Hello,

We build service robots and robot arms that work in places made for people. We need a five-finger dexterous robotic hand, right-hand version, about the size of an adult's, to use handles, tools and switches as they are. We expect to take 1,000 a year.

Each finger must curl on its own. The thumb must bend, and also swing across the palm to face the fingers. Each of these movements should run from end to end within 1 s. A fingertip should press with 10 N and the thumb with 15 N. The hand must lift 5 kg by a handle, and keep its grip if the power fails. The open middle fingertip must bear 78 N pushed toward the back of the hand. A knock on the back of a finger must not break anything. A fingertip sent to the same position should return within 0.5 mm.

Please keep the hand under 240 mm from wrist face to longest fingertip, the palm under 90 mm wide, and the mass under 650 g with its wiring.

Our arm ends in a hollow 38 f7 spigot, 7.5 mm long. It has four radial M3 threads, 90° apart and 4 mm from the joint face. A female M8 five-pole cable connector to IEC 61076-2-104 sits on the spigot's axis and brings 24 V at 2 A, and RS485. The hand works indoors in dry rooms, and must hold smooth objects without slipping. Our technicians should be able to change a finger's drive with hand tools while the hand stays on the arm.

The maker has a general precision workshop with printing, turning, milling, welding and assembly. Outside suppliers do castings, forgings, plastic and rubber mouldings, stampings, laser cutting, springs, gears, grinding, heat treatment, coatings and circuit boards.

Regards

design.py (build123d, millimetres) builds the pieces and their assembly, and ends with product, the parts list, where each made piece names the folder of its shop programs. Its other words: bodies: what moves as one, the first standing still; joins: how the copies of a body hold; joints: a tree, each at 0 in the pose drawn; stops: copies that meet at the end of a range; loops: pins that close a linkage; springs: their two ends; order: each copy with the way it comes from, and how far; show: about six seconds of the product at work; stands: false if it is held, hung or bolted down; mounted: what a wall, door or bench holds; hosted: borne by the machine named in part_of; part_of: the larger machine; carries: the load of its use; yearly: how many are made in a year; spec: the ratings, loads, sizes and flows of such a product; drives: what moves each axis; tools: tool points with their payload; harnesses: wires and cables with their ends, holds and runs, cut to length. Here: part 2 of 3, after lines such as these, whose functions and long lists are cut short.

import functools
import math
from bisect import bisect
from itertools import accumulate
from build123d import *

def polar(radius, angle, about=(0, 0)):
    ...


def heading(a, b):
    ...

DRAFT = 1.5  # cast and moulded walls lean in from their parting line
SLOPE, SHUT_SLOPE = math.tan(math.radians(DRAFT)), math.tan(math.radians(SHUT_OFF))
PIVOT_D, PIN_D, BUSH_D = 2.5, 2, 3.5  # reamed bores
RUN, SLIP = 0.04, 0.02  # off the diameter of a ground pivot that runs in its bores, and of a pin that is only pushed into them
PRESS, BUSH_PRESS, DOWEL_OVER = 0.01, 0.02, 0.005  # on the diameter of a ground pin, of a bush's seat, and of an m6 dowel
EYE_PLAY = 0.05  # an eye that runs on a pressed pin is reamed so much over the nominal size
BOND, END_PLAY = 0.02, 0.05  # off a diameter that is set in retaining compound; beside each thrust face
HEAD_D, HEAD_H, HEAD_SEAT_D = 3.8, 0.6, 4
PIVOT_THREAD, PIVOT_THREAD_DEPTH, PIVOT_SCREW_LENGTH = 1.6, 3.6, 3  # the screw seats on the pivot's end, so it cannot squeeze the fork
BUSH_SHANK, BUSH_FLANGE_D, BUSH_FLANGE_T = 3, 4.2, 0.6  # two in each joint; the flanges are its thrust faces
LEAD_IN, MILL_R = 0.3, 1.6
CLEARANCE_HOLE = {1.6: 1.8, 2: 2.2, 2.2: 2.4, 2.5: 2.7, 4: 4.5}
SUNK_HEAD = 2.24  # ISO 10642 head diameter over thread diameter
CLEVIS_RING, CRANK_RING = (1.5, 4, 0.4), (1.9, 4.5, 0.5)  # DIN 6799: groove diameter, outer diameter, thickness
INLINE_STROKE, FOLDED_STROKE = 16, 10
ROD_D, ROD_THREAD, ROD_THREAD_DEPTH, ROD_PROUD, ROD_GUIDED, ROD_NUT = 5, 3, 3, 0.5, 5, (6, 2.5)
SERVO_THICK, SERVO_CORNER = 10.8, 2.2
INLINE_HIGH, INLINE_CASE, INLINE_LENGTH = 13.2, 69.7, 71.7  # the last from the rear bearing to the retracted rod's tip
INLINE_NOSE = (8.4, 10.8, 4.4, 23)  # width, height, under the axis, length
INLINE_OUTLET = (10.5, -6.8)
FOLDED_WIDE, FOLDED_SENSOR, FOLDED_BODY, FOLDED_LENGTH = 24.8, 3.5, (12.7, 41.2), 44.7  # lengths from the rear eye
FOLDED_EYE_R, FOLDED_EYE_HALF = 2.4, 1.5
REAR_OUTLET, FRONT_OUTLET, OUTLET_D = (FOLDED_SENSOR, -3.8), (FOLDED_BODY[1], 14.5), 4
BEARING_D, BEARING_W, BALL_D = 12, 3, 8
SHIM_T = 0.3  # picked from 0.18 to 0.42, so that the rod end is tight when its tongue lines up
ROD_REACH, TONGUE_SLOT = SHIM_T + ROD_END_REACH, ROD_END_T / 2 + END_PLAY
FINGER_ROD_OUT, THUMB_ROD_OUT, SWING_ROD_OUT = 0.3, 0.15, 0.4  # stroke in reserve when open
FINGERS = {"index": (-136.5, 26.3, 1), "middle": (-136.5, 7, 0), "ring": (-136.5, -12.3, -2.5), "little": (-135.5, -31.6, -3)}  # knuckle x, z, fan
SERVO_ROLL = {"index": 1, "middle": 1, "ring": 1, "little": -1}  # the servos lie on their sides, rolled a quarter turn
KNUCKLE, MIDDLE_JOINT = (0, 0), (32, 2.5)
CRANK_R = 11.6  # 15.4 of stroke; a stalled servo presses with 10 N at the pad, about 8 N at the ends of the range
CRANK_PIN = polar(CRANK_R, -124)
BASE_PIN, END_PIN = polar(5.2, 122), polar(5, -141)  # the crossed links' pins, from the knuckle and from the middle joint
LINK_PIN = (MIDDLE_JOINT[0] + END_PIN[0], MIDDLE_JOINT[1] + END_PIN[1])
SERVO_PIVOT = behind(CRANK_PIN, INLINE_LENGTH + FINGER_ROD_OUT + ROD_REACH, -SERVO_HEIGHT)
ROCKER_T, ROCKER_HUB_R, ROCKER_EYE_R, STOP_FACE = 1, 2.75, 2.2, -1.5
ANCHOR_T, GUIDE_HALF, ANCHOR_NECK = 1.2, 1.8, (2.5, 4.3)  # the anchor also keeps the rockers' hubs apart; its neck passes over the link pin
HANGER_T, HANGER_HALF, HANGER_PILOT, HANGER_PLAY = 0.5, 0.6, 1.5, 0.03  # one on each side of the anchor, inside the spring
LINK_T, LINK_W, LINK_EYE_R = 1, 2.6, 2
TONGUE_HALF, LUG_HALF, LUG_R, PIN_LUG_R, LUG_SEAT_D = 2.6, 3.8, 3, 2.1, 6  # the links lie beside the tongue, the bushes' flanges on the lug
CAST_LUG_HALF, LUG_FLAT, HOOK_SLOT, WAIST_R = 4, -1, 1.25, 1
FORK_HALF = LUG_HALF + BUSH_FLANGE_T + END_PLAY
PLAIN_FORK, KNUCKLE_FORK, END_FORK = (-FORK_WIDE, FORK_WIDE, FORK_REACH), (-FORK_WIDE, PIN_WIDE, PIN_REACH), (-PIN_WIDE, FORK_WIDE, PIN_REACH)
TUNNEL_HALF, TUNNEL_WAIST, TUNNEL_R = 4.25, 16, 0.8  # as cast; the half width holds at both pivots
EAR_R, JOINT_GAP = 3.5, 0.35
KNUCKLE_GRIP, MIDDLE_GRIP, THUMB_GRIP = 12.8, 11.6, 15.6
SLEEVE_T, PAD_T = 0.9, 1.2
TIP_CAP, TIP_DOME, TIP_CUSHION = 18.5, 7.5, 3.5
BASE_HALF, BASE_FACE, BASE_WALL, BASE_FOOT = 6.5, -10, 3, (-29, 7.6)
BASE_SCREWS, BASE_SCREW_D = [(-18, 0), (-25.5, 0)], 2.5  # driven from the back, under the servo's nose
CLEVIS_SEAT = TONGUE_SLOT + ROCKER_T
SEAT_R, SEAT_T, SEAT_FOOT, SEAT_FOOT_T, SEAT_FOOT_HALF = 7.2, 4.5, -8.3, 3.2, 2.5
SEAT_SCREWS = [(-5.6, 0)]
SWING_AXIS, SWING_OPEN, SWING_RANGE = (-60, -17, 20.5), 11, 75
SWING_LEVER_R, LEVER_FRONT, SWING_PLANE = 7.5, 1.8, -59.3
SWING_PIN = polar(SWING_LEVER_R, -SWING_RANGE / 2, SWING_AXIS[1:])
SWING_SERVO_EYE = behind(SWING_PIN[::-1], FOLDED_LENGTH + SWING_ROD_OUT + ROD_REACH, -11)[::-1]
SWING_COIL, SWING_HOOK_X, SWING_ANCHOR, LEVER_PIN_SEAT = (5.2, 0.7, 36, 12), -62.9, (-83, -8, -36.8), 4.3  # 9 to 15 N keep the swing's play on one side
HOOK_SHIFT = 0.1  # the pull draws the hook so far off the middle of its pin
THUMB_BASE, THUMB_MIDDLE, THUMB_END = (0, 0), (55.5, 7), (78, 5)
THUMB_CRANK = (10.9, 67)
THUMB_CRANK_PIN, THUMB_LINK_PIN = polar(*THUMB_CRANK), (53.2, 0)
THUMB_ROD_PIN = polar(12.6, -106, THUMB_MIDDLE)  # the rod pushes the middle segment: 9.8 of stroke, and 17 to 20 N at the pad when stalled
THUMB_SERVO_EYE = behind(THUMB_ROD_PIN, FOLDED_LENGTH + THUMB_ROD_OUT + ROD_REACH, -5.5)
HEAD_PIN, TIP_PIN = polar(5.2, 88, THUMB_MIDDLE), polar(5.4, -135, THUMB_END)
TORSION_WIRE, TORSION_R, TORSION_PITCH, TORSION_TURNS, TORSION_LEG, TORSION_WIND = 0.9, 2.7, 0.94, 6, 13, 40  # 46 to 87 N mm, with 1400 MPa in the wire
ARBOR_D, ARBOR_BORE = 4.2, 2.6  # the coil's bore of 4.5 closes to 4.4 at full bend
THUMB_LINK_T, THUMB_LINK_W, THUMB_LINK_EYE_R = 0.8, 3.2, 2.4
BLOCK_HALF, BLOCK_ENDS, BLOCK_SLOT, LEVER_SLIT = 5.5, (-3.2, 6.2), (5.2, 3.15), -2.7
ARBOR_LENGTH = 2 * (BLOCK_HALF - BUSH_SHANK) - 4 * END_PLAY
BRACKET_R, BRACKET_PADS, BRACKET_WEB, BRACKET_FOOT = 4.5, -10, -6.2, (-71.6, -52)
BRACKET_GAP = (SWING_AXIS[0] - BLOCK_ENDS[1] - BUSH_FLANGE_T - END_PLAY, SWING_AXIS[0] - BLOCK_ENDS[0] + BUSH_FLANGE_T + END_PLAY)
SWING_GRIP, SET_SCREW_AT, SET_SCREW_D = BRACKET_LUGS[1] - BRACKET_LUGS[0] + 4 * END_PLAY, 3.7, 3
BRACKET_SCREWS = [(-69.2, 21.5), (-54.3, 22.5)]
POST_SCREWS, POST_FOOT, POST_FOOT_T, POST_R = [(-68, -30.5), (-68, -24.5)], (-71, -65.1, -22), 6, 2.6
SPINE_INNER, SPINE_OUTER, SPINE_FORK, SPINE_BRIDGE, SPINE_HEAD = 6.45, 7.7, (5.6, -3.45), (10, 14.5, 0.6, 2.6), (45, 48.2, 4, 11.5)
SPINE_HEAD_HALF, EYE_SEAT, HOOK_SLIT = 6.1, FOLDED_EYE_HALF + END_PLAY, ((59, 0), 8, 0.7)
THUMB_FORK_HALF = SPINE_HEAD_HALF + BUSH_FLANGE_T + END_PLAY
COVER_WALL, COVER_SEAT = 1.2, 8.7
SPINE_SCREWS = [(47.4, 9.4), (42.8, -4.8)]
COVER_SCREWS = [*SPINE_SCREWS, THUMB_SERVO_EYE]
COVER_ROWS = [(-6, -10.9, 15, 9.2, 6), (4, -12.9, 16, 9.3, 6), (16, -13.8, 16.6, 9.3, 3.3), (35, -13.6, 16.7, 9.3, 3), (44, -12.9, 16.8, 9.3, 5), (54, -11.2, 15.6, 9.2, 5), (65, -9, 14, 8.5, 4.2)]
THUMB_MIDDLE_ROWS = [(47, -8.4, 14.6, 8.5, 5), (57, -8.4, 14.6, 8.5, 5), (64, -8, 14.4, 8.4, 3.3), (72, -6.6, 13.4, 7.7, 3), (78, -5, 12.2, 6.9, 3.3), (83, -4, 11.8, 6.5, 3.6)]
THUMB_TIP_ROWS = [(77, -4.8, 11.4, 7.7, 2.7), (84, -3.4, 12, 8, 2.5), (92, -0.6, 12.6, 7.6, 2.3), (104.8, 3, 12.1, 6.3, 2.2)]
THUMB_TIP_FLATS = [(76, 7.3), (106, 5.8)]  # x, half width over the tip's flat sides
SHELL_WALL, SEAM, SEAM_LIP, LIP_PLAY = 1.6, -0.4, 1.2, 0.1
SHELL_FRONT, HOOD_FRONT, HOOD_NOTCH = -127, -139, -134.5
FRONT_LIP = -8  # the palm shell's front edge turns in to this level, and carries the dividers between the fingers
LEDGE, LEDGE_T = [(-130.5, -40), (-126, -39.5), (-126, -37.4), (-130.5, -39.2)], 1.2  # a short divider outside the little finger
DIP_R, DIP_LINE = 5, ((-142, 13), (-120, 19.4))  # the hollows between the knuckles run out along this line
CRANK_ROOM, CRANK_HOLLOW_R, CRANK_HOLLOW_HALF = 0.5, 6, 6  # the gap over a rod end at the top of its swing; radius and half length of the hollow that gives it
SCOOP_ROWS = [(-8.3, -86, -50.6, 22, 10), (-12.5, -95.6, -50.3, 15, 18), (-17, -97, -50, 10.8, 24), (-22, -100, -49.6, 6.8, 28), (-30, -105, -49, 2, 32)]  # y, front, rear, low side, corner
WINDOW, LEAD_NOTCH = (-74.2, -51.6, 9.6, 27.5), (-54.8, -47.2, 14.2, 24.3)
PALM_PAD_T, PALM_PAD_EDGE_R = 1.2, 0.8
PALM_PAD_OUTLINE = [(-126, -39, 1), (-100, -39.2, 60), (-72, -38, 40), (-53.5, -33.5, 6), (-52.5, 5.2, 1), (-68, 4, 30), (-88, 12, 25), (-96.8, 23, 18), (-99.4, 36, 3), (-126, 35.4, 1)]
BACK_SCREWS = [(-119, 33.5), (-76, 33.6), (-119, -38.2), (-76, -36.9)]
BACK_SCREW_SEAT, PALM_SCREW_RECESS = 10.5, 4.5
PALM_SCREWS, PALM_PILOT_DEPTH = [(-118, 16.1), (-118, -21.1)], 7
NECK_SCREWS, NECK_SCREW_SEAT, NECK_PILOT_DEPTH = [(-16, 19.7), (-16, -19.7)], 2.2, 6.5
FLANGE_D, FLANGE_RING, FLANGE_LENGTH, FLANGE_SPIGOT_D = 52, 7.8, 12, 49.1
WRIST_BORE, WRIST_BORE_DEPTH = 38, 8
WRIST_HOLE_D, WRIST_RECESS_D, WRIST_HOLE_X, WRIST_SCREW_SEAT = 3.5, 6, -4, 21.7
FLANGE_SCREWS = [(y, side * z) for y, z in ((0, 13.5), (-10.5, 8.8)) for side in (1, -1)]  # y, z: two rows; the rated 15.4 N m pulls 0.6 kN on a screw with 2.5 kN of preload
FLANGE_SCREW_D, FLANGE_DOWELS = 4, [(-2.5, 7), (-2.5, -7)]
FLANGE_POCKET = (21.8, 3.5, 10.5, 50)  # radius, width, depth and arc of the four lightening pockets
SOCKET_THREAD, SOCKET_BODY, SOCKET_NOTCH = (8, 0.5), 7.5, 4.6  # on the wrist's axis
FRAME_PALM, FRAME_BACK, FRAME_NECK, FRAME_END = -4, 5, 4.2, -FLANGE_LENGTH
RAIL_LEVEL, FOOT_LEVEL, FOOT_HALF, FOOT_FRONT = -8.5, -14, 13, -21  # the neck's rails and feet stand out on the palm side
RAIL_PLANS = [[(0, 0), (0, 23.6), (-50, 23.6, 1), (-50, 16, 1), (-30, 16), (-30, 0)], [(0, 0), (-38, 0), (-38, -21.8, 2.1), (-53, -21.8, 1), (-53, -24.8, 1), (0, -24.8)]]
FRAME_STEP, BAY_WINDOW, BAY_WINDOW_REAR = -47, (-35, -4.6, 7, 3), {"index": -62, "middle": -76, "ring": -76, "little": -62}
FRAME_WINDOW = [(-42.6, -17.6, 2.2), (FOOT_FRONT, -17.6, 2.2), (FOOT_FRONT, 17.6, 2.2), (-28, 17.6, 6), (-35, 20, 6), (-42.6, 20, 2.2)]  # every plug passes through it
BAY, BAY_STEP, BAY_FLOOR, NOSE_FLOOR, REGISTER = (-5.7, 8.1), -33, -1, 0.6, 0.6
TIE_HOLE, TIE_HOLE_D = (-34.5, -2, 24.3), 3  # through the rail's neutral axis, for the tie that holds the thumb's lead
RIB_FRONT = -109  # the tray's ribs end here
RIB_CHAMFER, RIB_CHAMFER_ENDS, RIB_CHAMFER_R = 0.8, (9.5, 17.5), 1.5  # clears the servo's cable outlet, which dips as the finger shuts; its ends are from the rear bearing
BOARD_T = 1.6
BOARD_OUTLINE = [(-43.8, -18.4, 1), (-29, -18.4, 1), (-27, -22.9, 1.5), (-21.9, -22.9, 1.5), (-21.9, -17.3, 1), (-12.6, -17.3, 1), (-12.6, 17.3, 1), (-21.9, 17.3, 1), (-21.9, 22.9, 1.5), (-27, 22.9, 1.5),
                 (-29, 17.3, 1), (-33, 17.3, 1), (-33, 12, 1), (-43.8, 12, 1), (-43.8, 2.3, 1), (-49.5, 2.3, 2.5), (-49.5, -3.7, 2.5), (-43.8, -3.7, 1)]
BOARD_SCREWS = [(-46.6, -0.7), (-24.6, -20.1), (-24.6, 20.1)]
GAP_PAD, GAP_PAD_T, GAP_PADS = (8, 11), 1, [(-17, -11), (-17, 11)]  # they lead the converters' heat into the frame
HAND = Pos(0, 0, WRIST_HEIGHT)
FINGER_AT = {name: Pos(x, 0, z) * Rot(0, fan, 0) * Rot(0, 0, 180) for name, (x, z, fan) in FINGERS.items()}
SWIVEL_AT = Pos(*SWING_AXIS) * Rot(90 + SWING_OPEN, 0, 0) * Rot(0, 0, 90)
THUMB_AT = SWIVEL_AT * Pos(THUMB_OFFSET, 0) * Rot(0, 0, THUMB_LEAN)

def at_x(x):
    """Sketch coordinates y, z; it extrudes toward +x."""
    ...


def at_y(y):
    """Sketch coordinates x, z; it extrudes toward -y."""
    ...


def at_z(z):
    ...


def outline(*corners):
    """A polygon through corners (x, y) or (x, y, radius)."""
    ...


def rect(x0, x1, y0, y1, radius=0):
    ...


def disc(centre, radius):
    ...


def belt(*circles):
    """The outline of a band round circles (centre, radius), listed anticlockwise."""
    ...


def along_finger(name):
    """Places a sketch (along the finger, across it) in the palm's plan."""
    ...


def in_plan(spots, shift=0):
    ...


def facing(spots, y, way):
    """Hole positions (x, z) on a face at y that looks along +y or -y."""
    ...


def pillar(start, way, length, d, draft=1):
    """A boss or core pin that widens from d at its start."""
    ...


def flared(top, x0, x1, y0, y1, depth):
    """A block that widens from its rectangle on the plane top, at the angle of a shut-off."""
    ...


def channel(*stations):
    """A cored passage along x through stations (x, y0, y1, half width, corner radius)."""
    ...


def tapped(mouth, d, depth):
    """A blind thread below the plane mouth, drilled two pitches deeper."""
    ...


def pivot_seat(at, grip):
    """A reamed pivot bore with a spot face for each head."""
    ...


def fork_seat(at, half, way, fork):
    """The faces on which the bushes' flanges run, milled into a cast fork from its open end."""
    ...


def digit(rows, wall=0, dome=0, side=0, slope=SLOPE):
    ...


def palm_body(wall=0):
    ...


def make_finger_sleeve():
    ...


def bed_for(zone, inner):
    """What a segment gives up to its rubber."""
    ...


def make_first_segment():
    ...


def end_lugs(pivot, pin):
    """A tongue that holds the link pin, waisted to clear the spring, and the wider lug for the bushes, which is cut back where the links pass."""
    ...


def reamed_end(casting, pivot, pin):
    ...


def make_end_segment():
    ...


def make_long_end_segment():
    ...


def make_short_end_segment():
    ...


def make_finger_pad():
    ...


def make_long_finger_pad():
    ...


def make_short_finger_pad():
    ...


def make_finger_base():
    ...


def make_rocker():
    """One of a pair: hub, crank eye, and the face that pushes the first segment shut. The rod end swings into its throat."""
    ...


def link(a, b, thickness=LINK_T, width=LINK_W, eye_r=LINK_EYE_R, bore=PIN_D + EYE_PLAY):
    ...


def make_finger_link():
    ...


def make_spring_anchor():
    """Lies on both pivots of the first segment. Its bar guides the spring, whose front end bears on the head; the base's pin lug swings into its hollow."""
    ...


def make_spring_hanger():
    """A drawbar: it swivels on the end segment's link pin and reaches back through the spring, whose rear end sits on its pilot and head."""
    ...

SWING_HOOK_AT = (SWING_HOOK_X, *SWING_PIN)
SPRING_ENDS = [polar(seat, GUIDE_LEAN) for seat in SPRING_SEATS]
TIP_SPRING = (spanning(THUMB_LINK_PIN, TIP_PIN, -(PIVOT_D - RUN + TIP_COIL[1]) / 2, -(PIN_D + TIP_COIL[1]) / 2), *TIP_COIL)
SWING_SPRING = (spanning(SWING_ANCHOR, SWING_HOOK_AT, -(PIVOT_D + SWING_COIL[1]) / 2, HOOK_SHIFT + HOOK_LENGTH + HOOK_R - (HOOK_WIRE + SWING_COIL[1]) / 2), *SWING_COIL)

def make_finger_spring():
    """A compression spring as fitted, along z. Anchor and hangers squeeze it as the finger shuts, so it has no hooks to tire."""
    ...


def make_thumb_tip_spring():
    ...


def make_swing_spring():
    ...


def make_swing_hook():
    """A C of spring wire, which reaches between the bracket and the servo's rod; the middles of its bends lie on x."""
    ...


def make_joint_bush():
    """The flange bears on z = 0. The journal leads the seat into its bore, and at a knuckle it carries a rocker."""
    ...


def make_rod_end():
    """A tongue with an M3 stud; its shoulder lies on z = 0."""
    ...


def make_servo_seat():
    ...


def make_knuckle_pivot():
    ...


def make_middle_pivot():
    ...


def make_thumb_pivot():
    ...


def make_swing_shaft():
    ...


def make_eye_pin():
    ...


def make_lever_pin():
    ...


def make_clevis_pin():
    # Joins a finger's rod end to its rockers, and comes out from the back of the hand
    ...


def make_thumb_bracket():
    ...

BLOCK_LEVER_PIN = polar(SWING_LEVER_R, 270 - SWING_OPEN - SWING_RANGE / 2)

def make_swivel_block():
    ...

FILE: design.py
def torsion_coil():
    """The coil's centre line; its legs run on to the crank pin and to the edge of the spine's bridge."""
    edge, r = (SPINE_BRIDGE[0], SPINE_BRIDGE[3]), TORSION_R + TORSION_WIRE / 2
    first = THUMB_CRANK[1] - math.degrees(math.asin((r + PIVOT_D / 2) / THUMB_CRANK[0])) + 90
    last = heading(THUMB_BASE, edge) + math.degrees(math.asin(r / math.hypot(*edge))) - 90
    height = TORSION_PITCH * (TORSION_TURNS + (last - first) / 360)
    return Edge.make_helix(TORSION_PITCH, height, TORSION_R, (0, 0, -height / 2)).rotate(Axis.Z, first)


def torsion_tips():
    coil = torsion_coil()
    return [tuple(coil @ end + Vector((coil % end).X, (coil % end).Y).normalized() * leg) for end, leg in ((0, -TORSION_LEG), (1, TORSION_LEG))]


def make_thumb_base_spring():
    # A torsion spring on the base pivot, which opens the thumb against its servo
    coil, (start, end) = torsion_coil(), torsion_tips()
    path = Wire([Edge.make_line(start, coil @ 0), coil, Edge.make_line(coil @ 1, end)])
    with BuildPart() as spring:
        sweep(Plane(start, z_dir=path % 0) * disc((0, 0), TORSION_WIRE / 2), path)
    return spring.part


def make_spring_arbor():
    # Lies on the base pin between the bushes, and centres the torsion spring
    with BuildPart() as arbor:
        Cylinder(ARBOR_D / 2, ARBOR_LENGTH)
        Hole(ARBOR_BORE / 2)
        chamfer(arbor.edges().group_by(Axis.Z)[-1], LEAD_IN / 2)
    return arbor.part


def make_servo_post():
    # Carries the swing servo's rear eye
    (y, z), foot, (toe, heel, end) = SWING_SERVO_EYE, FRAME_PALM + REGISTER, POST_FOOT
    with BuildPart() as post:
        extrude(at_x(toe) * outline((foot, z - POST_R), (foot, z + POST_R), (y - POST_R, z + POST_R, POST_R), (y - POST_R, z - POST_R, POST_R)), SWING_PLANE - EYE_SEAT - toe)
        extrude(at_x(toe) * outline((foot, z), (foot, end), (foot - POST_FOOT_T, end, 0.5), (foot - POST_FOOT_T, z + POST_R, MILL_R), (y - 0.1, z + POST_R), (y, z)), heel - toe)
        extrude(at_x(toe) * disc(SWING_SERVO_EYE, PIVOT_D / 2), 15, mode=Mode.SUBTRACT)
        add([tapped(mouth, 2, 4.4) for mouth in facing(POST_SCREWS, foot, 1)], mode=Mode.SUBTRACT)
    return post.part


def thumb_spine_blank():
    """The side view: two plates, and a head with the stop that the link pivot meets when the thumb is open."""
    (rear, front, low, top), (x, y) = SPINE_HEAD, THUMB_MIDDLE
    eye, stop = THUMB_SERVO_EYE[1] - FOLDED_EYE_R, THUMB_LINK_PIN[0] - (PIVOT_D - RUN) / 2
    plate = outline((-3.2, 3.2, 3.2), (-3.2, -1.5, 3.2), (0.6, eye, 2.4), (6, eye, 3), (12, -4.8, 6), (38, -4.8, 6), (41.8, -6.9, 2.2), (rear, -6.9, 2.1), (rear, low, MILL_R - 0.05),
                    (front + 0.4, low), (front + 1.3, top, 1.8), (44, top, 3), (38, 7.8, 6), (14.6, 7.8, 3), (12.2, 3.2, 2.2))
    with BuildPart() as spine:
        extrude(plate, SPINE_OUTER, both=True)
        extrude(outline((front - 1, low), (x + LUG_R, low, LUG_R), (x + LUG_R, y + LUG_R, LUG_R), (x - 5.4, y + LUG_R, 3), (front - 1, top)), SPINE_HEAD_HALF, both=True)
        extrude(outline((front - 2, low), (front, low, MILL_R - 0.05), (front, -1.2, 1), (stop, -1.2, 0.4), (stop, low, 2.2), (x, low), (x, y), (front - 2, y)), BLOCK_HALF, both=True)
        with BuildSketch() as tongue:
            add([belt((THUMB_MIDDLE, LUG_R), (HEAD_PIN, PIN_LUG_R)), rect(front, x, y, y + LUG_R)])
            fillet(tongue.vertices().sort_by_distance((x - LUG_R, y + LUG_R))[0], MILL_R)
        extrude(amount=TONGUE_HALF, both=True)
    return spine.part


def make_thumb_spine():
    # The thumb's first segment under its covers: a closed frame round the servo, so that the thrust lies in its middle plane
    (fork, floor), (rear, front, low, high), (head, notch, chin, _) = SPINE_FORK, SPINE_BRIDGE, SPINE_HEAD
    with BuildPart() as spine:
        add(thumb_spine_blank())
        extrude(at_y(0) * rect(fork, head, -SPINE_INNER, SPINE_INNER, 2.1), 15, both=True, mode=Mode.SUBTRACT)
        extrude(rect(head - 3, (head + notch) / 2, -10, chin), SPINE_INNER, both=True, mode=Mode.SUBTRACT)
        with BuildSketch(at_y(high)):
            add(rect(rear - 2.1, front + 2.1, -SPINE_INNER, SPINE_INNER))
            add([rect(*span, -SPINE_INNER, SPINE_INNER, 2.1) for span in ((0, rear), (front, head))], mode=Mode.SUBTRACT)
        extrude(amount=high - low)
        extrude(rect(-5, rear - 2, floor, 5), BLOCK_HALF + BUSH_FLANGE_T + END_PLAY, both=True, mode=Mode.SUBTRACT)
        extrude(rect(-5, rear - 2, -10, 0), EYE_SEAT, both=True, mode=Mode.SUBTRACT)
        extrude(disc(*HOOK_SLIT[:2]), HOOK_SLIT[2], both=True, mode=Mode.SUBTRACT)
        for at, d in ((THUMB_BASE, PIVOT_D), (THUMB_SERVO_EYE, PIVOT_D), (THUMB_MIDDLE, BUSH_D), (HEAD_PIN, PIN_D)):
            with Locations(at):
                Hole(d / 2)
        add([tapped(Plane((*at, side * SPINE_OUTER), z_dir=(0, 0, side)), PIVOT_THREAD, PIVOT_THREAD_DEPTH) for at in SPINE_SCREWS for side in (1, -1)], mode=Mode.SUBTRACT)
    return spine.part


def cover_side_view():
    return outline((-4.4, -2.5, 4), (0.5, -17), (66, -17), (62.5, -7.6), (51, -5.6, 5), (48, 1.5, 8), (49.4, 9, 6), (52.4, 12.5, 1), (52.4, 20), (12, 20), (3, 4.2, 1.5), (-3, 3.8, 3))


def thumb_cover(side):
    # Two halves that meet in the thumb's middle plane
    with BuildPart() as cover:
        add(digit(COVER_ROWS, side=side))
        extrude(cover_side_view(), 12, both=True, mode=Mode.INTERSECT)
        add(digit(COVER_ROWS, COVER_WALL), mode=Mode.SUBTRACT)
        extrude(at_y(20) * rect(45.5, 56, -1.7, 1.7, 1.6), 7, mode=Mode.SUBTRACT)
        for at in COVER_SCREWS:
            add(pillar((*at, side * SPINE_OUTER), (0, 0, side), COVER_SEAT - SPINE_OUTER + 0.1, 4.4))
            add(pillar((*at, side * SPINE_OUTER), (0, 0, side), 3, CLEARANCE_HOLE[PIVOT_THREAD]), mode=Mode.SUBTRACT)
            add(pillar((*at, side * COVER_SEAT), (0, 0, side), 3, HEAD_SEAT_D, 2), mode=Mode.SUBTRACT)
        add(pillar((*THUMB_BASE, side * 4), (0, 0, side), 7, 2.7, 2), mode=Mode.SUBTRACT)
        add(pillar((*THUMB_BASE, side * (SPINE_OUTER + HEAD_H + 0.1)), (0, 0, -side), 2, HEAD_D + 0.5), mode=Mode.SUBTRACT)  # this recess keeps the base pin in
    return cover.part


def make_thumb_cover():
    return thumb_cover(1)


def make_thumb_back_cover():
    return thumb_cover(-1)


def make_thumb_link():
    return link(THUMB_CRANK_PIN, THUMB_LINK_PIN, THUMB_LINK_T, THUMB_LINK_W, THUMB_LINK_EYE_R, PIVOT_D)


def make_thumb_tip_link():
    return link(HEAD_PIN, TIP_PIN)


def thumb_sleeve_zone():
    return outline((65.5, -12), (76.4, -12), (76, 0.5, 3), (73.5, 4.6, 4), (74, 18), (63.4, 18), (62.8, 9, 3), (61.2, 4, 5), (64.6, -2, 4))


def make_thumb_sleeve():
    with BuildPart() as sleeve:
        add(digit(THUMB_MIDDLE_ROWS))
        extrude(thumb_sleeve_zone(), 12, both=True, taper=-DRAFT, mode=Mode.INTERSECT)
        add(digit(THUMB_MIDDLE_ROWS, SLEEVE_T), mode=Mode.SUBTRACT)
    return sleeve.part


def thumb_middle_cores():
    wide, floor = THUMB_FORK_HALF - 0.25, THUMB_MIDDLE[0] + LUG_R + JOINT_GAP  # the pocket in which the spine's head turns
    narrowest = (68, -2.6, 10, TUNNEL_HALF - 10 * SLOPE, TUNNEL_R)
    rod_slot = channel((44, -10, 0, TONGUE_SLOT + 0.35, 0.3), (THUMB_ROD_PIN[0] + 3, -10, 0, TONGUE_SLOT + 0.05, 0.3))
    rear = [channel((44, -3.2, 20, wide + 0.3, 1), (floor, -2.8, 19.5, wide, 1)), channel((44, 0, 20, 4.8, 1), (62, 0, 19.5, 4.3, 1)), channel((44, -2.9, 15, 4.7, TUNNEL_R), narrowest), rod_slot]
    return rear, [channel(narrowest, (86, -3.1, 10.5, TUNNEL_HALF + 8 * SLOPE, TUNNEL_R))]


@functools.cache
def thumb_middle_casting():
    x, y = THUMB_END
    side_view = outline((64, -10), (x - 0.6, -10), (x - 0.6, y - EAR_R), (x + EAR_R, y - EAR_R, EAR_R), (x + EAR_R, y + EAR_R, EAR_R), (x - 1.5, y + EAR_R), (x - 4.5, 17),
                        (62.6, 17), (60.5, 12, 2), (53, 12, 3), (50.1, 8.6, 5), (48.7, 1.5, 7), (51.5, -5, 4.5), (62.8, -7, 0.6))
    with BuildPart() as casting:
        add(digit(THUMB_MIDDLE_ROWS))
        extrude(side_view, 12, both=True, taper=DRAFT, mode=Mode.INTERSECT)
        add(bed_for(thumb_sleeve_zone(), digit(THUMB_MIDDLE_ROWS, SLEEVE_T)), mode=Mode.SUBTRACT)
        extrude(belt((THUMB_ROD_PIN, 2.3), ((60.5, -4.8), 1.6)), TONGUE_HALF, both=True, taper=DRAFT)  # lugs for the rod end
        for cores in thumb_middle_cores():
            add(cores, mode=Mode.SUBTRACT)
        extrude(disc(HEAD_PIN, 1.25), -10, taper=-DRAFT, mode=Mode.SUBTRACT)  # a notch for the link pin's way in
    return casting.part


def make_thumb_middle_segment():
    with BuildPart() as segment:
        add(thumb_middle_casting())
        add([fork_seat(THUMB_MIDDLE, THUMB_FORK_HALF, -1, PLAIN_FORK), fork_seat(THUMB_END, FORK_HALF, 1, END_FORK)], mode=Mode.SUBTRACT)
        add([pivot_seat(THUMB_MIDDLE, THUMB_GRIP), pivot_seat(THUMB_LINK_PIN, THUMB_GRIP), pivot_seat(THUMB_END, KNUCKLE_GRIP)], mode=Mode.SUBTRACT)
        extrude(at_z(-TONGUE_HALF) * disc(THUMB_ROD_PIN, PIVOT_D / 2), -10, mode=Mode.SUBTRACT)  # the rod pin's way in
        with Locations(THUMB_ROD_PIN):
            Hole(PIN_D / 2, TONGUE_HALF + 1.2)
    return segment.part


@functools.cache
def thumb_tip(wall=0):
    (rear, wide), (front, narrow) = ((x, half - wall) for x, half in THUMB_TIP_FLATS)
    with BuildPart() as form:
        add(digit(THUMB_TIP_ROWS, wall, TIP_DOME))
        extrude(at_y(0) * outline((rear, -wide), (front, -narrow), (front, narrow), (rear, wide)), 20, both=True, mode=Mode.INTERSECT)
    return form.part


def thumb_pad_zone():
    return outline((79.2, -10), (110, -10), (110, 18), (83.1, 18), (83.1, 2, 4), (79.2, -0.6, 1))


def make_thumb_pad():
    with BuildPart() as pad:
        add(thumb_tip())
        extrude(thumb_pad_zone(), 12, both=True, taper=-DRAFT, mode=Mode.INTERSECT)
        add(thumb_tip(PAD_T), mode=Mode.SUBTRACT)
    return pad.part


def thumb_end_core():
    return channel((68, -1.3, 9, HOOK_SLOT + 10 * SLOPE, 0.8), (79, -1, 8.6, HOOK_SLOT - SLOPE, 0.8), (90, 2.2, 8.2, HOOK_SLOT - 12 * SLOPE, 0.8))


@functools.cache
def thumb_end_casting():
    x, y = THUMB_END
    with BuildPart() as casting:
        add(thumb_tip())
        extrude(outline((x, -9), (108, -9), (108, 16), (x + 4.4, 16), (x + 3.4, y), (x, y - 1)), 12, both=True, taper=DRAFT, mode=Mode.INTERSECT)
        extrude(disc(THUMB_END, EAR_R + JOINT_GAP), 12, both=True, taper=-DRAFT, mode=Mode.SUBTRACT)
        add(bed_for(thumb_pad_zone(), thumb_tip(PAD_T)), mode=Mode.SUBTRACT)
        add(end_lugs(THUMB_END, TIP_PIN))
        add(thumb_end_core(), mode=Mode.SUBTRACT)
    return casting.part


def make_thumb_end_segment():
    return reamed_end(thumb_end_casting(), THUMB_END, TIP_PIN)


# ---- Palm
def scoop(grow=0):
    """The dish in which the thumb swings."""
    rows = [(y + grow, front - grow / 2, rear + grow, low - grow / 2, r) for y, front, rear, low, r in SCOOP_ROWS]
    return Solid.make_loft([(at_y(y) * outline((front, low, r), (rear, low, 3 + grow), (rear, 50), (front, 50))).outer_wire() for y, front, rear, low, r in rows])


def lead_notch():
    """Where the thumb's lead passes under the dish's rear wall."""
    return flared(at_y(-13.8), *LEAD_NOTCH, -8.8)


def seam_side(play):
    """All that lies on the palm's side of the stepped seam."""
    with BuildPart() as side:
        add(palm_body(SHELL_WALL / 2 - play))
        extrude(at_y(SEAM + SEAM_LIP + play) * rect(SHELL_FRONT + 3 - play, 0, -60, 60), 10, mode=Mode.INTERSECT)
        extrude(at_y(SEAM) * rect(-150, 5, -60, 60), 40)
    return side.part


def shell_boss(at, y, way, d):
    with BuildPart() as boss:
        add(pillar((at[0], y, at[1]), (0, way, 0), 25, d))
        add(palm_body(SHELL_WALL / 2), mode=Mode.INTERSECT)
    return boss.part


def finger_gaps():
    levels = [z for _, z, _ in FINGERS.values()]
    return [(a + b) / 2 for a, b in zip(levels, levels[1:])]


def make_palm_shell():
    inside, dish = palm_body(SHELL_WALL), scoop(SHELL_WALL)
    with BuildPart() as room:
        add(inside)
        add(dish, mode=Mode.SUBTRACT)
        root = [edge for edge in room.edges() if all(skin.shell().distance_to(edge @ 0.5) < 0.01 for skin in (dish, inside))]
        fillet(root, SHELL_WALL / 2)  # where the dish meets the wall
        extrude(at_y(FRONT_LIP) * rect(-150, SHELL_FRONT + SHELL_WALL, -50, 50), 8, taper=-DRAFT, mode=Mode.SUBTRACT)
    with BuildPart() as shell:
        add(palm_body())
        extrude(outline((SHELL_FRONT - 0.3, 5), (SHELL_FRONT + 0.6, -30), (0, -30), (0, 5)), 60, both=True, mode=Mode.INTERSECT)
        add(scoop(), mode=Mode.SUBTRACT)
        add(room.part, mode=Mode.SUBTRACT)
        add(seam_side(0), mode=Mode.INTERSECT)
        extrude(at_y(-5) * rect(*WINDOW, 2), 25, mode=Mode.SUBTRACT)
        add(lead_notch(), mode=Mode.SUBTRACT)
        for z in finger_gaps():
            loft([at_y(FRONT_LIP) * outline((-133.5, z - 0.7), (-124.5, z - 1.9), (-124.5, z + 1.9), (-133.5, z + 0.7)),
                  at_y(-10.7) * outline((-132.5, z - 0.5), (-124.7, z - 1.7), (-124.7, z + 1.7), (-132.5, z + 0.5))], ruled=True)
        extrude(at_y(FRONT_LIP) * outline(*LEDGE), LEDGE_T, taper=DRAFT)
        for spots, level, depth in ((PALM_SCREWS, FRAME_PALM, PALM_PILOT_DEPTH), (NECK_SCREWS, RAIL_LEVEL, NECK_PILOT_DEPTH)):
            for x, z in spots:
                add(shell_boss((x, z), level, -1, 4.4))
                add(pillar((x, level - depth, z), (0, 1, 0), depth, 1.7, 0.5), mode=Mode.SUBTRACT)
    return shell.part


def hood_plan():
    """The back shell from behind: a lobe over each knuckle."""
    corners = [(0, -60), (0, 60), (HOOD_NOTCH + 4, 60), (HOOD_NOTCH + 4, 40)]
    for (_, z, _), gap in zip(FINGERS.values(), finger_gaps() + [None]):
        corners += [(HOOD_FRONT, z + 5.5, 7), (HOOD_FRONT, z - 5.5, 7)] + ([(HOOD_NOTCH, gap, 2)] if gap else [])
    return outline(*corners, (HOOD_NOTCH + 4, -45.3), (HOOD_NOTCH + 4, -60))


def hood_side_view():
    low, high = ((SHELL_FRONT - LIP_PLAY - y * SHUT_SLOPE, y) for y in (-5, 7))
    return outline(low, (0, -5), (0, 30), (-145, 30), (-145, 12), (*high, 2))


def knuckle_dips(grow=0):
    start, end = DIP_LINE
    axis = polar(DIP_R, heading(start, end) + 90, start)
    return [Solid.make_cylinder(DIP_R + grow, math.dist(start, end) + 10, Plane((*axis, z), x_dir=(0, 0, 1), z_dir=(*polar(1, heading(start, end)), 0))) for z in finger_gaps()]


def crank_hollows():
    """Under the hood's outer lobes, which curve down toward the rod ends and rockers of the index and the little finger."""
    level = CRANK_R + ROD_D / 2 + CRANK_ROOM - CRANK_HOLLOW_R
    hollow = Solid.make_cylinder(CRANK_HOLLOW_R, 2 * CRANK_HOLLOW_HALF, at_x(-CRANK_HOLLOW_HALF))
    return [FINGER_AT[name] * Pos(0, -level) * hollow for name in ("index", "little")]


def make_back_shell():
    with BuildPart() as room:
        add(palm_body(SHELL_WALL))
        add(knuckle_dips(SHELL_WALL), mode=Mode.SUBTRACT)
    with BuildPart() as shell:
        add(palm_body())
        add(knuckle_dips(), mode=Mode.SUBTRACT)
        extrude(hood_side_view(), 60, both=True, mode=Mode.INTERSECT)
        extrude(at_y(35) * hood_plan(), 45, mode=Mode.INTERSECT)
        add(room.part, mode=Mode.SUBTRACT)
        add(crank_hollows(), mode=Mode.SUBTRACT)
        add(seam_side(LIP_PLAY), mode=Mode.SUBTRACT)
        for x, z in BACK_SCREWS:
            add(shell_boss((x, z), FRAME_BACK, 1, 4.9))
            add(pillar((x, BACK_SCREW_SEAT, z), (0, -1, 0), 6, CLEARANCE_HOLE[1.6]), mode=Mode.SUBTRACT)
            add(pillar((x, BACK_SCREW_SEAT, z), (0, 1, 0), 12, 3.2), mode=Mode.SUBTRACT)
    return shell.part


def palm_pad_form():
    """The pad's face and rounded edge, solid down into the palm."""
    with BuildPart() as form:
        add(palm_body(-PALM_PAD_T))
        extrude(at_y(-3) * outline(*PALM_PAD_OUTLINE), 30, mode=Mode.INTERSECT)
        fillet(form.faces().filter_by(GeomType.BSPLINE).edges(), PALM_PAD_EDGE_R)
    return form.part


def make_palm_pad():
    with BuildPart() as pad:
        add(palm_pad_form())
        add(palm_body(), mode=Mode.SUBTRACT)
    return pad.part

def frame_plan():
    edge = BASE_FACE - BASE_WALL
    front = in_plan([(edge, -8.6), (edge, 8.6)])
    return outline(*front, (-119, -39.9, 4), (-76, -39.6, 20), (-51, -36, 2), (-39, -24, 6), (FRAME_END, -23), (FRAME_END, 23), (-39.8, 24.5, 6), (-50.5, 33.6, 2), (-76, 35.2, 20), (-119, 35.3, 4))


def rib_chamfer_centres(roll):
    """The axes of the cones in which a rib's chamfer runs out, along the finger and across it."""
    return [(SERVO_PIVOT[0] + end, roll * (BAY[1] + RIB_CHAMFER - RIB_CHAMFER_R)) for end in RIB_CHAMFER_ENDS]


def palm_frame_blank():
    # A milled tray with a bay for each finger's servo
    seat, z, register = SERVO_PIVOT[0], SWING_AXIS[2], at_y(FRAME_PALM + REGISTER)
    seat_bay = (seat - SEAT_T - 0.4, seat + BEARING_W / 2 + 2)
    with BuildPart() as frame:
        extrude(at_y(FRAME_BACK) * frame_plan(), FRAME_BACK - FRAME_PALM)
        for rail in RAIL_PLANS:
            extrude(at_y(FRAME_PALM) * (frame_plan() & outline(*rail)), FRAME_PALM - RAIL_LEVEL)
        extrude(at_y(RAIL_LEVEL) * rect(FOOT_FRONT, FRAME_END, -FOOT_HALF, FOOT_HALF), RAIL_LEVEL - FOOT_LEVEL)
        extrude(at_y(FRAME_BACK) * rect(FRAME_STEP, 0, -50, 50), FRAME_BACK - FRAME_NECK, mode=Mode.SUBTRACT)
        for at in BOARD_SCREWS:
            extrude(at_y(FRAME_BACK) * disc(at, 2.2), FRAME_BACK - FRAME_NECK)
        for name, roll in SERVO_ROLL.items():
            plan, walls, (front, *sides, corner) = along_finger(name), [roll * v for v in BAY], BAY_WINDOW
            extrude(at_y(NOSE_FLOOR) * plan * rect(BAY_STEP - 5, 0, *walls), -10, mode=Mode.SUBTRACT)
            for bay in (rect(seat, BAY_STEP, *walls, MILL_R), rect(*seat_bay, -SEAT_R - 0.1, SEAT_R + 0.1, MILL_R),
                        rect(seat + SEAT_FOOT, seat, -SEAT_FOOT_HALF - MILL_R, SEAT_FOOT_HALF + MILL_R, MILL_R)):
                extrude(at_y(BAY_FLOOR) * plan * bay, -10, mode=Mode.SUBTRACT)
            extrude(at_y(0) * plan * rect(BAY_WINDOW_REAR[name], front, *(roll * v for v in sides), corner), 10, mode=Mode.SUBTRACT)
            extrude(at_y(FRAME_BACK) * plan * belt(*((at, RIB_CHAMFER_R) for at in rib_chamfer_centres(roll))), 1, taper=45, mode=Mode.SUBTRACT)
        extrude(at_y(BAY_FLOOR) * along_finger("middle") * rect(*seat_bay, 0, 2 * SEAT_R), -10, mode=Mode.SUBTRACT)  # no rib between the two seats that stand closest
        extrude(at_y(NOSE_FLOOR) * rect(SHELL_FRONT, RIB_FRONT, FINGERS["little"][1], FINGERS["index"][1]), -10, mode=Mode.SUBTRACT)
        for name, side in (("index", -1), ("little", 1)):
            extrude(at_y(BAY_FLOOR) * along_finger(name) * rect(seat + SEAT_FOOT, seat, 0, side * 2 * SEAT_R), -10, mode=Mode.SUBTRACT)
        for name in FINGERS:
            extrude(register * along_finger(name) * rect(BASE_FOOT[0] - 2, 0, -BASE_HALF - END_PLAY, BASE_HALF + END_PLAY, MILL_R), 2, mode=Mode.SUBTRACT)
        for x0, x1, z0, z1 in ((*BRACKET_FOOT, z - BRACKET_R, z + BRACKET_R), (POST_FOOT[0], SWING_PLANE - EYE_SEAT, SWING_SERVO_EYE[1] - POST_R, POST_FOOT[2])):
            extrude(register * rect(x0 - MILL_R, x1 + MILL_R, z0 - END_PLAY, z1 + END_PLAY, MILL_R), 2, mode=Mode.SUBTRACT)
        for window in (outline(*FRAME_WINDOW), rect(-30, 0, -SOCKET_NOTCH, SOCKET_NOTCH)):
            extrude(at_y(FRAME_BACK) * window, FRAME_BACK - FOOT_LEVEL, mode=Mode.SUBTRACT)
    return frame.part


def make_palm_frame():
    with BuildPart() as frame:
        add(palm_frame_blank())
        with Locations(facing(in_plan(SEAT_SCREWS, SERVO_PIVOT[0]), 0, 1)):
            Hole(BASE_SCREW_D / 2)
        with Locations(facing(in_plan(BASE_SCREWS), NOSE_FLOOR, 1)):
            CounterSinkHole(CLEARANCE_HOLE[BASE_SCREW_D] / 2, SUNK_HEAD * BASE_SCREW_D / 2, 6, 90)
        with Locations(facing([SWING_ANCHOR[::2]], 0, 1)):
            Hole(PIVOT_D / 2)
        for spots, d, depth in ((BOARD_SCREWS, 2, 5), (BACK_SCREWS, 1.6, 5.5)):
            add([tapped(mouth, d, depth) for mouth in facing(spots, FRAME_BACK, 1)], mode=Mode.SUBTRACT)
        for spots, seat in ((PALM_SCREWS, BAY_FLOOR), (NECK_SCREWS, NECK_SCREW_SEAT)):
            with Locations(facing(spots, FRAME_BACK, 1)):
                CounterBoreHole(CLEARANCE_HOLE[2.2] / 2, PALM_SCREW_RECESS / 2, FRAME_BACK - seat)
        with Locations(facing(BRACKET_SCREWS + POST_SCREWS, BAY_FLOOR, 1)):
            CounterSinkHole(CLEARANCE_HOLE[2] / 2, SUNK_HEAD, 4, 90)
        for spots, d in ((FLANGE_SCREWS, FLANGE_SCREW_D), (FLANGE_DOWELS, PIN_D + EYE_PLAY)):
            with Locations([at_x(FRAME_END) * Pos(*at) for at in spots]):
                Hole(d / 2, FRAME_END - FOOT_FRONT + 1)
        with Locations(TIE_HOLE):
            Hole(TIE_HOLE_D / 2, 6)
    return frame.part


def flange_profile():
    """Half section as (radius, depth from the wrist face)."""
    bore, ring, spigot = WRIST_BORE / 2, FLANGE_D / 2, FLANGE_SPIGOT_D / 2
    return [(0, WRIST_BORE_DEPTH), (bore, WRIST_BORE_DEPTH), (bore, 0.5), (bore + 0.5, 0), (ring - 0.5, 0), (ring, 0.5), (ring, FLANGE_RING), (spigot, FLANGE_RING),
            (spigot, FLANGE_LENGTH - 0.5), (spigot - 0.5, FLANGE_LENGTH), (0, FLANGE_LENGTH)]


def wrist_screw_places():
    return [Rot(90 * k, 0, 0) * Pos(WRIST_HOLE_X, 0, WRIST_SCREW_SEAT) for k in range(4)]


def make_wrist_flange():
    radius, width, deep, arc = FLANGE_POCKET
    with BuildPart() as flange:
        revolve(outline(*[(-depth, r) for r, depth in flange_profile()]), Axis.X)
        with BuildSketch(at_x(-FLANGE_LENGTH)):
            with PolarLocations(0, 4):
                SlotArc(Edge.make_circle(radius, start_angle=45 - arc / 2, end_angle=45 + arc / 2), width)
        extrude(amount=deep, mode=Mode.SUBTRACT)
        with Locations(wrist_screw_places()):
            with Locations((0, 0, 5)):
                CounterBoreHole(WRIST_HOLE_D / 2, WRIST_RECESS_D / 2, 5, 9)
        with Locations(at_x(-WRIST_BORE_DEPTH)):
            Hole(SOCKET_THREAD[0] / 2, 5)
            with Locations(FLANGE_DOWELS):
                Hole(PIN_D / 2, 5)
            with Locations(FLANGE_SCREWS):
                CounterSinkHole(CLEARANCE_HOLE[FLANGE_SCREW_D] / 2, SUNK_HEAD * FLANGE_SCREW_D / 2, 5, 90)
    return flange.part


def make_main_board():
    # The bare board, whose y is the hand's -z
    with BuildPart() as board:
        extrude(outline(*[(x, -z, r) for x, z, r in BOARD_OUTLINE]), BOARD_T)
        with Locations([(x, -z) for x, z in BOARD_SCREWS]):
            Hole(CLEARANCE_HOLE[2] / 2)
    return board.part


# ---- Bought parts
def rod_room(tip, stroke):
    """The guide bore, and the room in which the rod's nut travels."""
    side, length = ROD_NUT[0] / 2 + 0.05, ROD_NUT[1]
    with BuildPart() as room:
        extrude(at_x(tip - stroke - ROD_GUIDED) * rect(-side, side, -side, side), stroke + length)
        extrude(at_x(tip) * disc((0, 0), ROD_D / 2 + 0.03), -ROD_GUIDED)
    return room.part


def make_finger_servo():
    """In-line linear servo along x, about the ball of its rear bearing; the force sensor is the narrow part at the rear."""
    half, front, (step, outlet) = SERVO_THICK / 2, INLINE_LENGTH - ROD_PROUD, INLINE_OUTLET
    wide, high, under, length = INLINE_NOSE
    housing = rect(half - INLINE_HIGH, half, -half, half, SERVO_CORNER)
    nose = rect(under - high, under, -wide / 2, wide / 2, 1.5)
    groove = rect(-10, 10, -10, 10) - rect(half - INLINE_HIGH + 0.4, half - 0.4, 0.4 - half, half - 0.4, SERVO_CORNER - 0.4)
    with BuildPart() as case:
        extrude(at_x(step) * rect(-half, half, -half, half, SERVO_CORNER), INLINE_LENGTH - INLINE_CASE - step)
        extrude(at_x(step) * housing, front - length - 2.5 - step)
        loft([at_x(front - length - 2.5) * housing, at_x(front - length) * nose])
        extrude(at_x(front) * nose, -length)
        for k in range(6):
            extrude(at_x(19.5 + 2 * k) * groove, 0.9, mode=Mode.SUBTRACT)
        extrude(at_x(step) * disc((outlet, 0), OUTLET_D / 2), 6)
        extrude(at_x(0) * disc((0, 0), 1.5), 3)
        add(Solid.make_sphere(BALL_D / 2) & Solid.make_box(BEARING_W, 10, 10, Plane((-BEARING_W / 2, -5, -5))))
        add(rod_room(INLINE_LENGTH, INLINE_STROKE), mode=Mode.SUBTRACT)
    return case.part


def folded_servo(eye_turn):
    """Linear servo with its motor beside the screw, along x from the eye on its force sensor's stud."""
    half, (rear, front) = SERVO_THICK / 2, FOLDED_BODY
    with BuildPart() as case:
        extrude(at_x(rear) * rect(-half, FOLDED_WIDE - half, -half, half, SERVO_CORNER), front - rear)
        extrude(at_x(rear) * rect(-half, half, -half, half, SERVO_CORNER), FOLDED_SENSOR - rear)
        for k in range(5):
            for side in (1, -1):
                extrude(at_z(side * half) * rect(28 + 2 * k, 28.9 + 2 * k, -10, 25), -side * 0.4, mode=Mode.SUBTRACT)
        extrude(at_x(front) * disc((0, 0), 4), FOLDED_LENGTH - ROD_PROUD - front)
        eye = belt(((0, 0), FOLDED_EYE_R), ((FOLDED_SENSOR, 0), FOLDED_EYE_R)) - disc((0, 0), (PIVOT_D + EYE_PLAY) / 2)
        extrude(Rot(eye_turn, 0, 0) * eye, FOLDED_EYE_HALF, both=True)
        add(rod_room(FOLDED_LENGTH, FOLDED_STROKE), mode=Mode.SUBTRACT)
    return case.part


def make_thumb_servo():
    return folded_servo(0)


def make_swing_servo():
    return folded_servo(90)


def servo_rod(stroke):
    """The push rod with its nut; the tip is at x = 0."""
    side, length = ROD_NUT[0] / 2, stroke + ROD_GUIDED
    with BuildPart() as rod:
        extrude(at_x(0) * disc((0, 0), ROD_D / 2), -length)
        extrude(at_x(-length) * rect(-side, side, -side, side), ROD_NUT[1])
        extrude(at_x(0) * disc((0, 0), ROD_THREAD / 2), -ROD_THREAD_DEPTH - 0.6, mode=Mode.SUBTRACT)
    return rod.part


def make_rod_shim():
    with BuildPart() as shim:
        extrude(disc((0, 0), ROD_D / 2), SHIM_T)
        Hole(ROD_THREAD / 2 + END_PLAY)
    return shim.part


def make_servo_bearing():
    with BuildPart() as ring:
        extrude(at_x(0) * disc((0, 0), (BEARING_D - 2 * BOND) / 2), BEARING_W / 2, both=True)
        Sphere(BALL_D / 2 + 0.02, rotation=(0, 90, 0), mode=Mode.SUBTRACT)
    return ring.part


def dowel(d, length):
    with BuildPart() as pin:
        extrude(disc((0, 0), d / 2), length)
        chamfer(pin.edges().filter_by(GeomType.CIRCLE), d / 10)
    return pin.part


def screw(d, length, head_d=0, head_h=0, key=0, sunk=False):
    """A screw that bears on z = 0, with a hexagon socket of that key size or a cross recess."""
    with BuildPart() as part:
        extrude(disc((0, 0), d / 2), -length)
        chamfer(part.edges().sort_by(Axis.Z)[0], d / 8)
        if sunk:
            Cone(d / 2, SUNK_HEAD * d / 2, (SUNK_HEAD - 1) * d / 2, align=(Align.CENTER, Align.CENTER, Align.MAX))
        elif head_h:
            extrude(disc((0, 0), head_d / 2), head_h)
            fillet(part.edges().sort_by(Axis.Z)[-1], head_h * (0.1 if key else 0.5))
        with BuildSketch(at_z(head_h)):
            if key:
                RegularPolygon(key / 2, 6, major_radius=False)
            else:
                Rectangle(d, d / 4)
                Rectangle(d / 4, d)
        extrude(amount=-0.45 * d, mode=Mode.SUBTRACT)
    return part.part


def make_wrist_socket():
    """M8 panel plug to IEC 61076-2-104, five pins; its collar bears on z = 0."""
    with BuildPart() as socket:
        extrude(at_z(-SOCKET_BODY) * disc((0, 0), SOCKET_THREAD[0] / 2), SOCKET_BODY + 8)
        extrude(disc((0, 0), 4.75), 1.5)
        extrude(at_z(2.5) * disc((0, 0), 2.9), 6, mode=Mode.SUBTRACT)
        for k in range(5):
            extrude(at_z(2.5) * disc(polar(1.7, 72 * k), 0.4), 4.5)
    return socket.part


def make_gap_pad():
    with BuildPart() as pad:
        Box(*GAP_PAD, GAP_PAD_T, align=(Align.CENTER, Align.CENTER, Align.MIN))
    return pad.part


def retaining_ring(groove, outer, thickness):
    """Its mouth is toward -y."""
    jaw = [(0.42 * groove, 0), (0.42 * groove, -0.37 * groove), (0.68 * groove, -outer / 2)]
    with BuildPart() as ring:
        extrude(disc((0, 0), outer / 2), thickness)
        Hole(groove / 2)
        extrude(outline(*jaw, *((-x, y) for x, y in reversed(jaw))), thickness, mode=Mode.SUBTRACT)
    return ring.part


# ---- Places
def between(a, b, z=0):
    return Pos(*a, z) * Rot(0, 0, heading(a, b))


def strung(ends, across):
    """The place of a spring whose loops spread along the direction across."""
    along = Vector(ends[1]) - Vector(ends[0])
    return Location(Plane(ends[0], x_dir=along.cross(Vector(across)).cross(along), z_dir=along))


def screwed(spots, y, way):
    return [HAND * Location(plane) for plane in facing(spots, y, way)]


def both_sides(place, half):
    """Two places on one axis, which look away from each other."""
    return [place * Rot(turn, 0, 0) * Pos(0, 0, half) for turn in (0, 180)]


fingers = [HAND * place for place in FINGER_AT.values()]
ends = [place * Pos(*MIDDLE_JOINT) for place in fingers]
seats = [place * Pos(*SERVO_PIVOT) for place in fingers]
servo_lines = [place * between(SERVO_PIVOT, CRANK_PIN) for place in fingers]
finger_servos = [place * Rot(90 * roll, 0, 0) for place, roll in zip(servo_lines, SERVO_ROLL.values())]
swivel, thumb = HAND * SWIVEL_AT, HAND * THUMB_AT
thumb_servo = thumb * between(THUMB_SERVO_EYE, THUMB_ROD_PIN)
swing_plane = HAND * Location(at_x(SWING_PLANE))
swing_line = swing_plane * between(SWING_SERVO_EYE, SWING_PIN)
swing_servo = swing_line * Rot(90, 0, 0)
swing_axis = swivel * Pos(0, sum(BLOCK_ENDS) / 2) * Rot(-90, 0, 0)
rods = [*(place * Pos(INLINE_LENGTH + FINGER_ROD_OUT, 0) for place in servo_lines), thumb_servo * Pos(FOLDED_LENGTH + THUMB_ROD_OUT, 0), swing_line * Pos(FOLDED_LENGTH + SWING_ROD_OUT, 0)]
socket = HAND * Pos(-WRIST_BORE_DEPTH, 0) * Rot(0, 90, 0)
LINK_LEVELS = (TONGUE_HALF + END_PLAY, -TONGUE_HALF - END_PLAY - LINK_T)
HANGER_LEVELS = (ANCHOR_T / 2 + HANGER_PLAY, -ANCHOR_T / 2 - HANGER_PLAY - HANGER_T)
bushes = [*(side for place in [*fingers, *ends, thumb * Pos(*THUMB_END)] for side in both_sides(place, LUG_HALF)), *both_sides(thumb * Pos(*THUMB_MIDDLE), SPINE_HEAD_HALF),
          *both_sides(thumb, BLOCK_HALF), *both_sides(swing_axis, (BRACKET_GAP[0] - BRACKET_GAP[1]) / 2)]
# Each pivot: the place of its screw, and of its own head
knuckle_pivots = [both_sides(place, KNUCKLE_GRIP / 2) for place in [*fingers, thumb * Pos(*THUMB_END)]]
middle_pivots = [both_sides(place, MIDDLE_GRIP / 2) for place in ends]
thumb_pivots = [both_sides(thumb * Pos(*at), THUMB_GRIP / 2) for at in (THUMB_MIDDLE, THUMB_LINK_PIN)]
swing_shaft = both_sides(swing_axis, SWING_GRIP / 2)
clevis_pins = [both_sides(place * Pos(*CRANK_PIN), CLEVIS_SEAT) for place in fingers]

if __name__ == "__main__":
    first_segment, finger_sleeve, usual_end, usual_pad = make_first_segment(), make_finger_sleeve(), make_end_segment(), make_finger_pad()
    finger_base, rocker, finger_link, finger_spring = make_finger_base(), make_rocker(), make_finger_link(), make_finger_spring()
    joint_bush, rod_end, rod_shim, servo_seat, thumb_link, tip_link = make_joint_bush(), make_rod_end(), make_rod_shim(), make_servo_seat(), make_thumb_link(), make_thumb_tip_link()
    knuckle_pivot, middle_pivot, thumb_pivot, eye_pin = make_knuckle_pivot(), make_middle_pivot(), make_thumb_pivot(), make_eye_pin()
    finger_servo, long_rod, short_rod, servo_bearing = make_finger_servo(), servo_rod(INLINE_STROKE), servo_rod(FOLDED_STROKE), make_servo_bearing()
    link_pin, rod_pin = dowel(PIN_D + DOWEL_OVER, 8), dowel(PIN_D + DOWEL_OVER, 5)
    base_screw, sunk_screw, flange_screw = screw(BASE_SCREW_D, 8, key=1.5, sunk=True), screw(2, 6, key=1.3, sunk=True), screw(FLANGE_SCREW_D, 10, key=2.5, sunk=True)
    back_screw, wrist_screw, board_screw = screw(1.6, 10, 3, 1.6, 1.5), screw(3, 6, 5.5, 3, 2.5), screw(2, 5, 4, 1.6)
    palm_screw, seat_screw, flat_screw = screw(2.2, 9.5, 4.2, 1.8), screw(BASE_SCREW_D, 6, 4.5, 2.5, 2), screw(PIVOT_THREAD, PIVOT_SCREW_LENGTH, HEAD_D, HEAD_H)
    gap_pad, spring_anchor, spring_hanger = make_gap_pad(), make_spring_anchor(), make_spring_hanger()
    clevis_pin, clevis_ring, neck_screw = make_clevis_pin(), retaining_ring(*CLEVIS_RING), screw(2.2, 16, 4.2, 1.8)
    assembly = Compound(children=[
        HAND * make_palm_frame(),  # Palm frame-1
        HAND * make_wrist_flange(),  # Wrist flange-1
        HAND * make_palm_shell(),  # Palm shell-1
        HAND * make_back_shell(),  # Back shell-1
        HAND * make_palm_pad(),  # Palm pad-1
        HAND * Pos(0, FRAME_BACK, 0) * Rot(-90, 0, 0) * make_main_board(),  # Main board-1
        *[HAND * Pos(x, FRAME_NECK, z) * Rot(-90, 0, 0) * gap_pad for x, z in GAP_PADS],  # Gap pad
        socket * make_wrist_socket(),  # Wrist socket-1
        *[place * finger_base for place in fingers],  # Finger base
        *[place * first_segment for place in fingers],  # First segment
        *[place * finger_sleeve for place in fingers],  # Finger sleeve
        *[place * usual_end for place in ends[::2]],  # End segment
        *[place * usual_pad for place in ends[::2]],  # Finger pad
        ends[1] * make_long_end_segment(),  # Long end segment-1
        ends[1] * make_long_finger_pad(),  # Long finger pad-1
        ends[3] * make_short_end_segment(),  # Short end segment-1
        ends[3] * make_short_finger_pad(),  # Short finger pad-1
        *[place * Pos(0, 0, z) * rocker for place in fingers for z in (TONGUE_SLOT, -TONGUE_SLOT - ROCKER_T)],  # Rocker
        *[place * between(BASE_PIN, LINK_PIN, z) * finger_link for place in fingers for z in LINK_LEVELS],  # Finger link
        *[place * between(KNUCKLE, SPRING_ENDS[1], -ANCHOR_T / 2) * spring_anchor for place in fingers],  # Spring anchor
        *[place * between(LINK_PIN, SPRING_ENDS[0], z) * spring_hanger for place in fingers for z in HANGER_LEVELS],  # Spring hanger
        *[place * strung(SPRING_ENDS, (0, 0, 1)) * finger_spring for place in fingers],  # Finger spring
        *[place * joint_bush for place in bushes],  # Joint bush
        *[place * knuckle_pivot for _, place in knuckle_pivots],  # Knuckle pivot
        *[place * middle_pivot for _, place in middle_pivots],  # Middle pivot
        *[place * thumb_pivot for _, place in thumb_pivots],  # Thumb pivot
        swing_shaft[1] * make_swing_shaft(),  # Swing shaft-1
        *[place * flat_screw for place, _ in [*knuckle_pivots, *middle_pivots, *thumb_pivots, swing_shaft]],  # Pivot screw
        swivel * Pos(0, SET_SCREW_AT, (PIVOT_D - RUN) / 2 + 4) * screw(SET_SCREW_D, 4, key=1.5),  # Set screw-1
        *[place * Pos(*at, -4) * link_pin for at in (BASE_PIN, LINK_PIN) for place in fingers],  # Link pin
        thumb * Pos(*TIP_PIN, -4) * link_pin,  # Link pin-9
        thumb * Pos(*HEAD_PIN, -4) * link_pin,  # Link pin-10
        *[place * clevis_pin for place, _ in clevis_pins],  # Clevis pin
        *[place * Pos(0, 0, END_PLAY) * clevis_ring for _, place in clevis_pins],  # Clevis ring
        rods[4] * Pos(ROD_REACH, 0, -2.5) * rod_pin,  # Rod pin-1
        *[place * finger_servo for place in finger_servos],  # Finger servo
        *[place * long_rod for place in rods[:4]],  # Finger servo rod
        thumb_servo * make_thumb_servo(),  # Thumb servo-1
        rods[4] * short_rod,  # Thumb servo rod-1
        swing_servo * make_swing_servo(),  # Swing servo-1
        rods[5] * short_rod,  # Swing servo rod-1
        *[place * Rot(0, 90, 0) * rod_shim for place in rods],  # Rod shim
        *[place * Pos(SHIM_T, 0) * Rot(0, 90, 0) * rod_end for place in rods],  # Rod end
        *[place * servo_bearing for place in seats],  # Servo bearing
        *[place * servo_seat for place in seats],  # Servo seat
        HAND * make_thumb_bracket(),  # Thumb bracket-1
        HAND * make_servo_post(),  # Servo post-1
        swivel * make_swivel_block(),  # Swivel block-1
        swivel * Pos(BLOCK_LEVER_PIN[0], LEVER_PIN_SEAT, BLOCK_LEVER_PIN[1]) * Rot(-90, 0, 0) * make_lever_pin(),  # Lever pin-1
        swing_line * Pos(0, 0, EYE_SEAT) * eye_pin,  # Eye pin-1
        screwed([SWING_ANCHOR[::2]], SWING_ANCHOR[1] - 0.5, -1)[0] * eye_pin,  # Eye pin-2
        HAND * strung(SWING_SPRING[0], (-1, 0, 0)) * make_swing_spring(),  # Swing spring-1
        HAND * strung((SWING_HOOK_AT, SWING_ANCHOR), (1, 0, 0)) * Pos(0, 0, HOOK_SHIFT) * Rot(0, -90, 0) * make_swing_hook(),  # Swing hook-1
        thumb * make_thumb_spine(),  # Thumb spine-1
        thumb * make_thumb_cover(),  # Thumb cover-1
        thumb * make_thumb_back_cover(),  # Thumb back cover-1
        thumb * make_thumb_middle_segment(),  # Thumb middle segment-1
        thumb * make_thumb_sleeve(),  # Thumb sleeve-1
        thumb * make_thumb_end_segment(),  # Thumb end segment-1
        thumb * make_thumb_pad(),  # Thumb pad-1
        *[place * thumb_link for place in both_sides(thumb * between(THUMB_CRANK_PIN, THUMB_LINK_PIN), BLOCK_HALF + END_PLAY)],  # Thumb link
        *[thumb * between(HEAD_PIN, TIP_PIN, z) * tip_link for z in LINK_LEVELS],  # Thumb tip link
        thumb * make_thumb_base_spring(),  # Thumb base spring-1
        thumb * make_spring_arbor(),  # Spring arbor-1
        thumb * strung(TIP_SPRING[0], (0, 1, 0)) * make_thumb_tip_spring(),  # Thumb tip spring-1
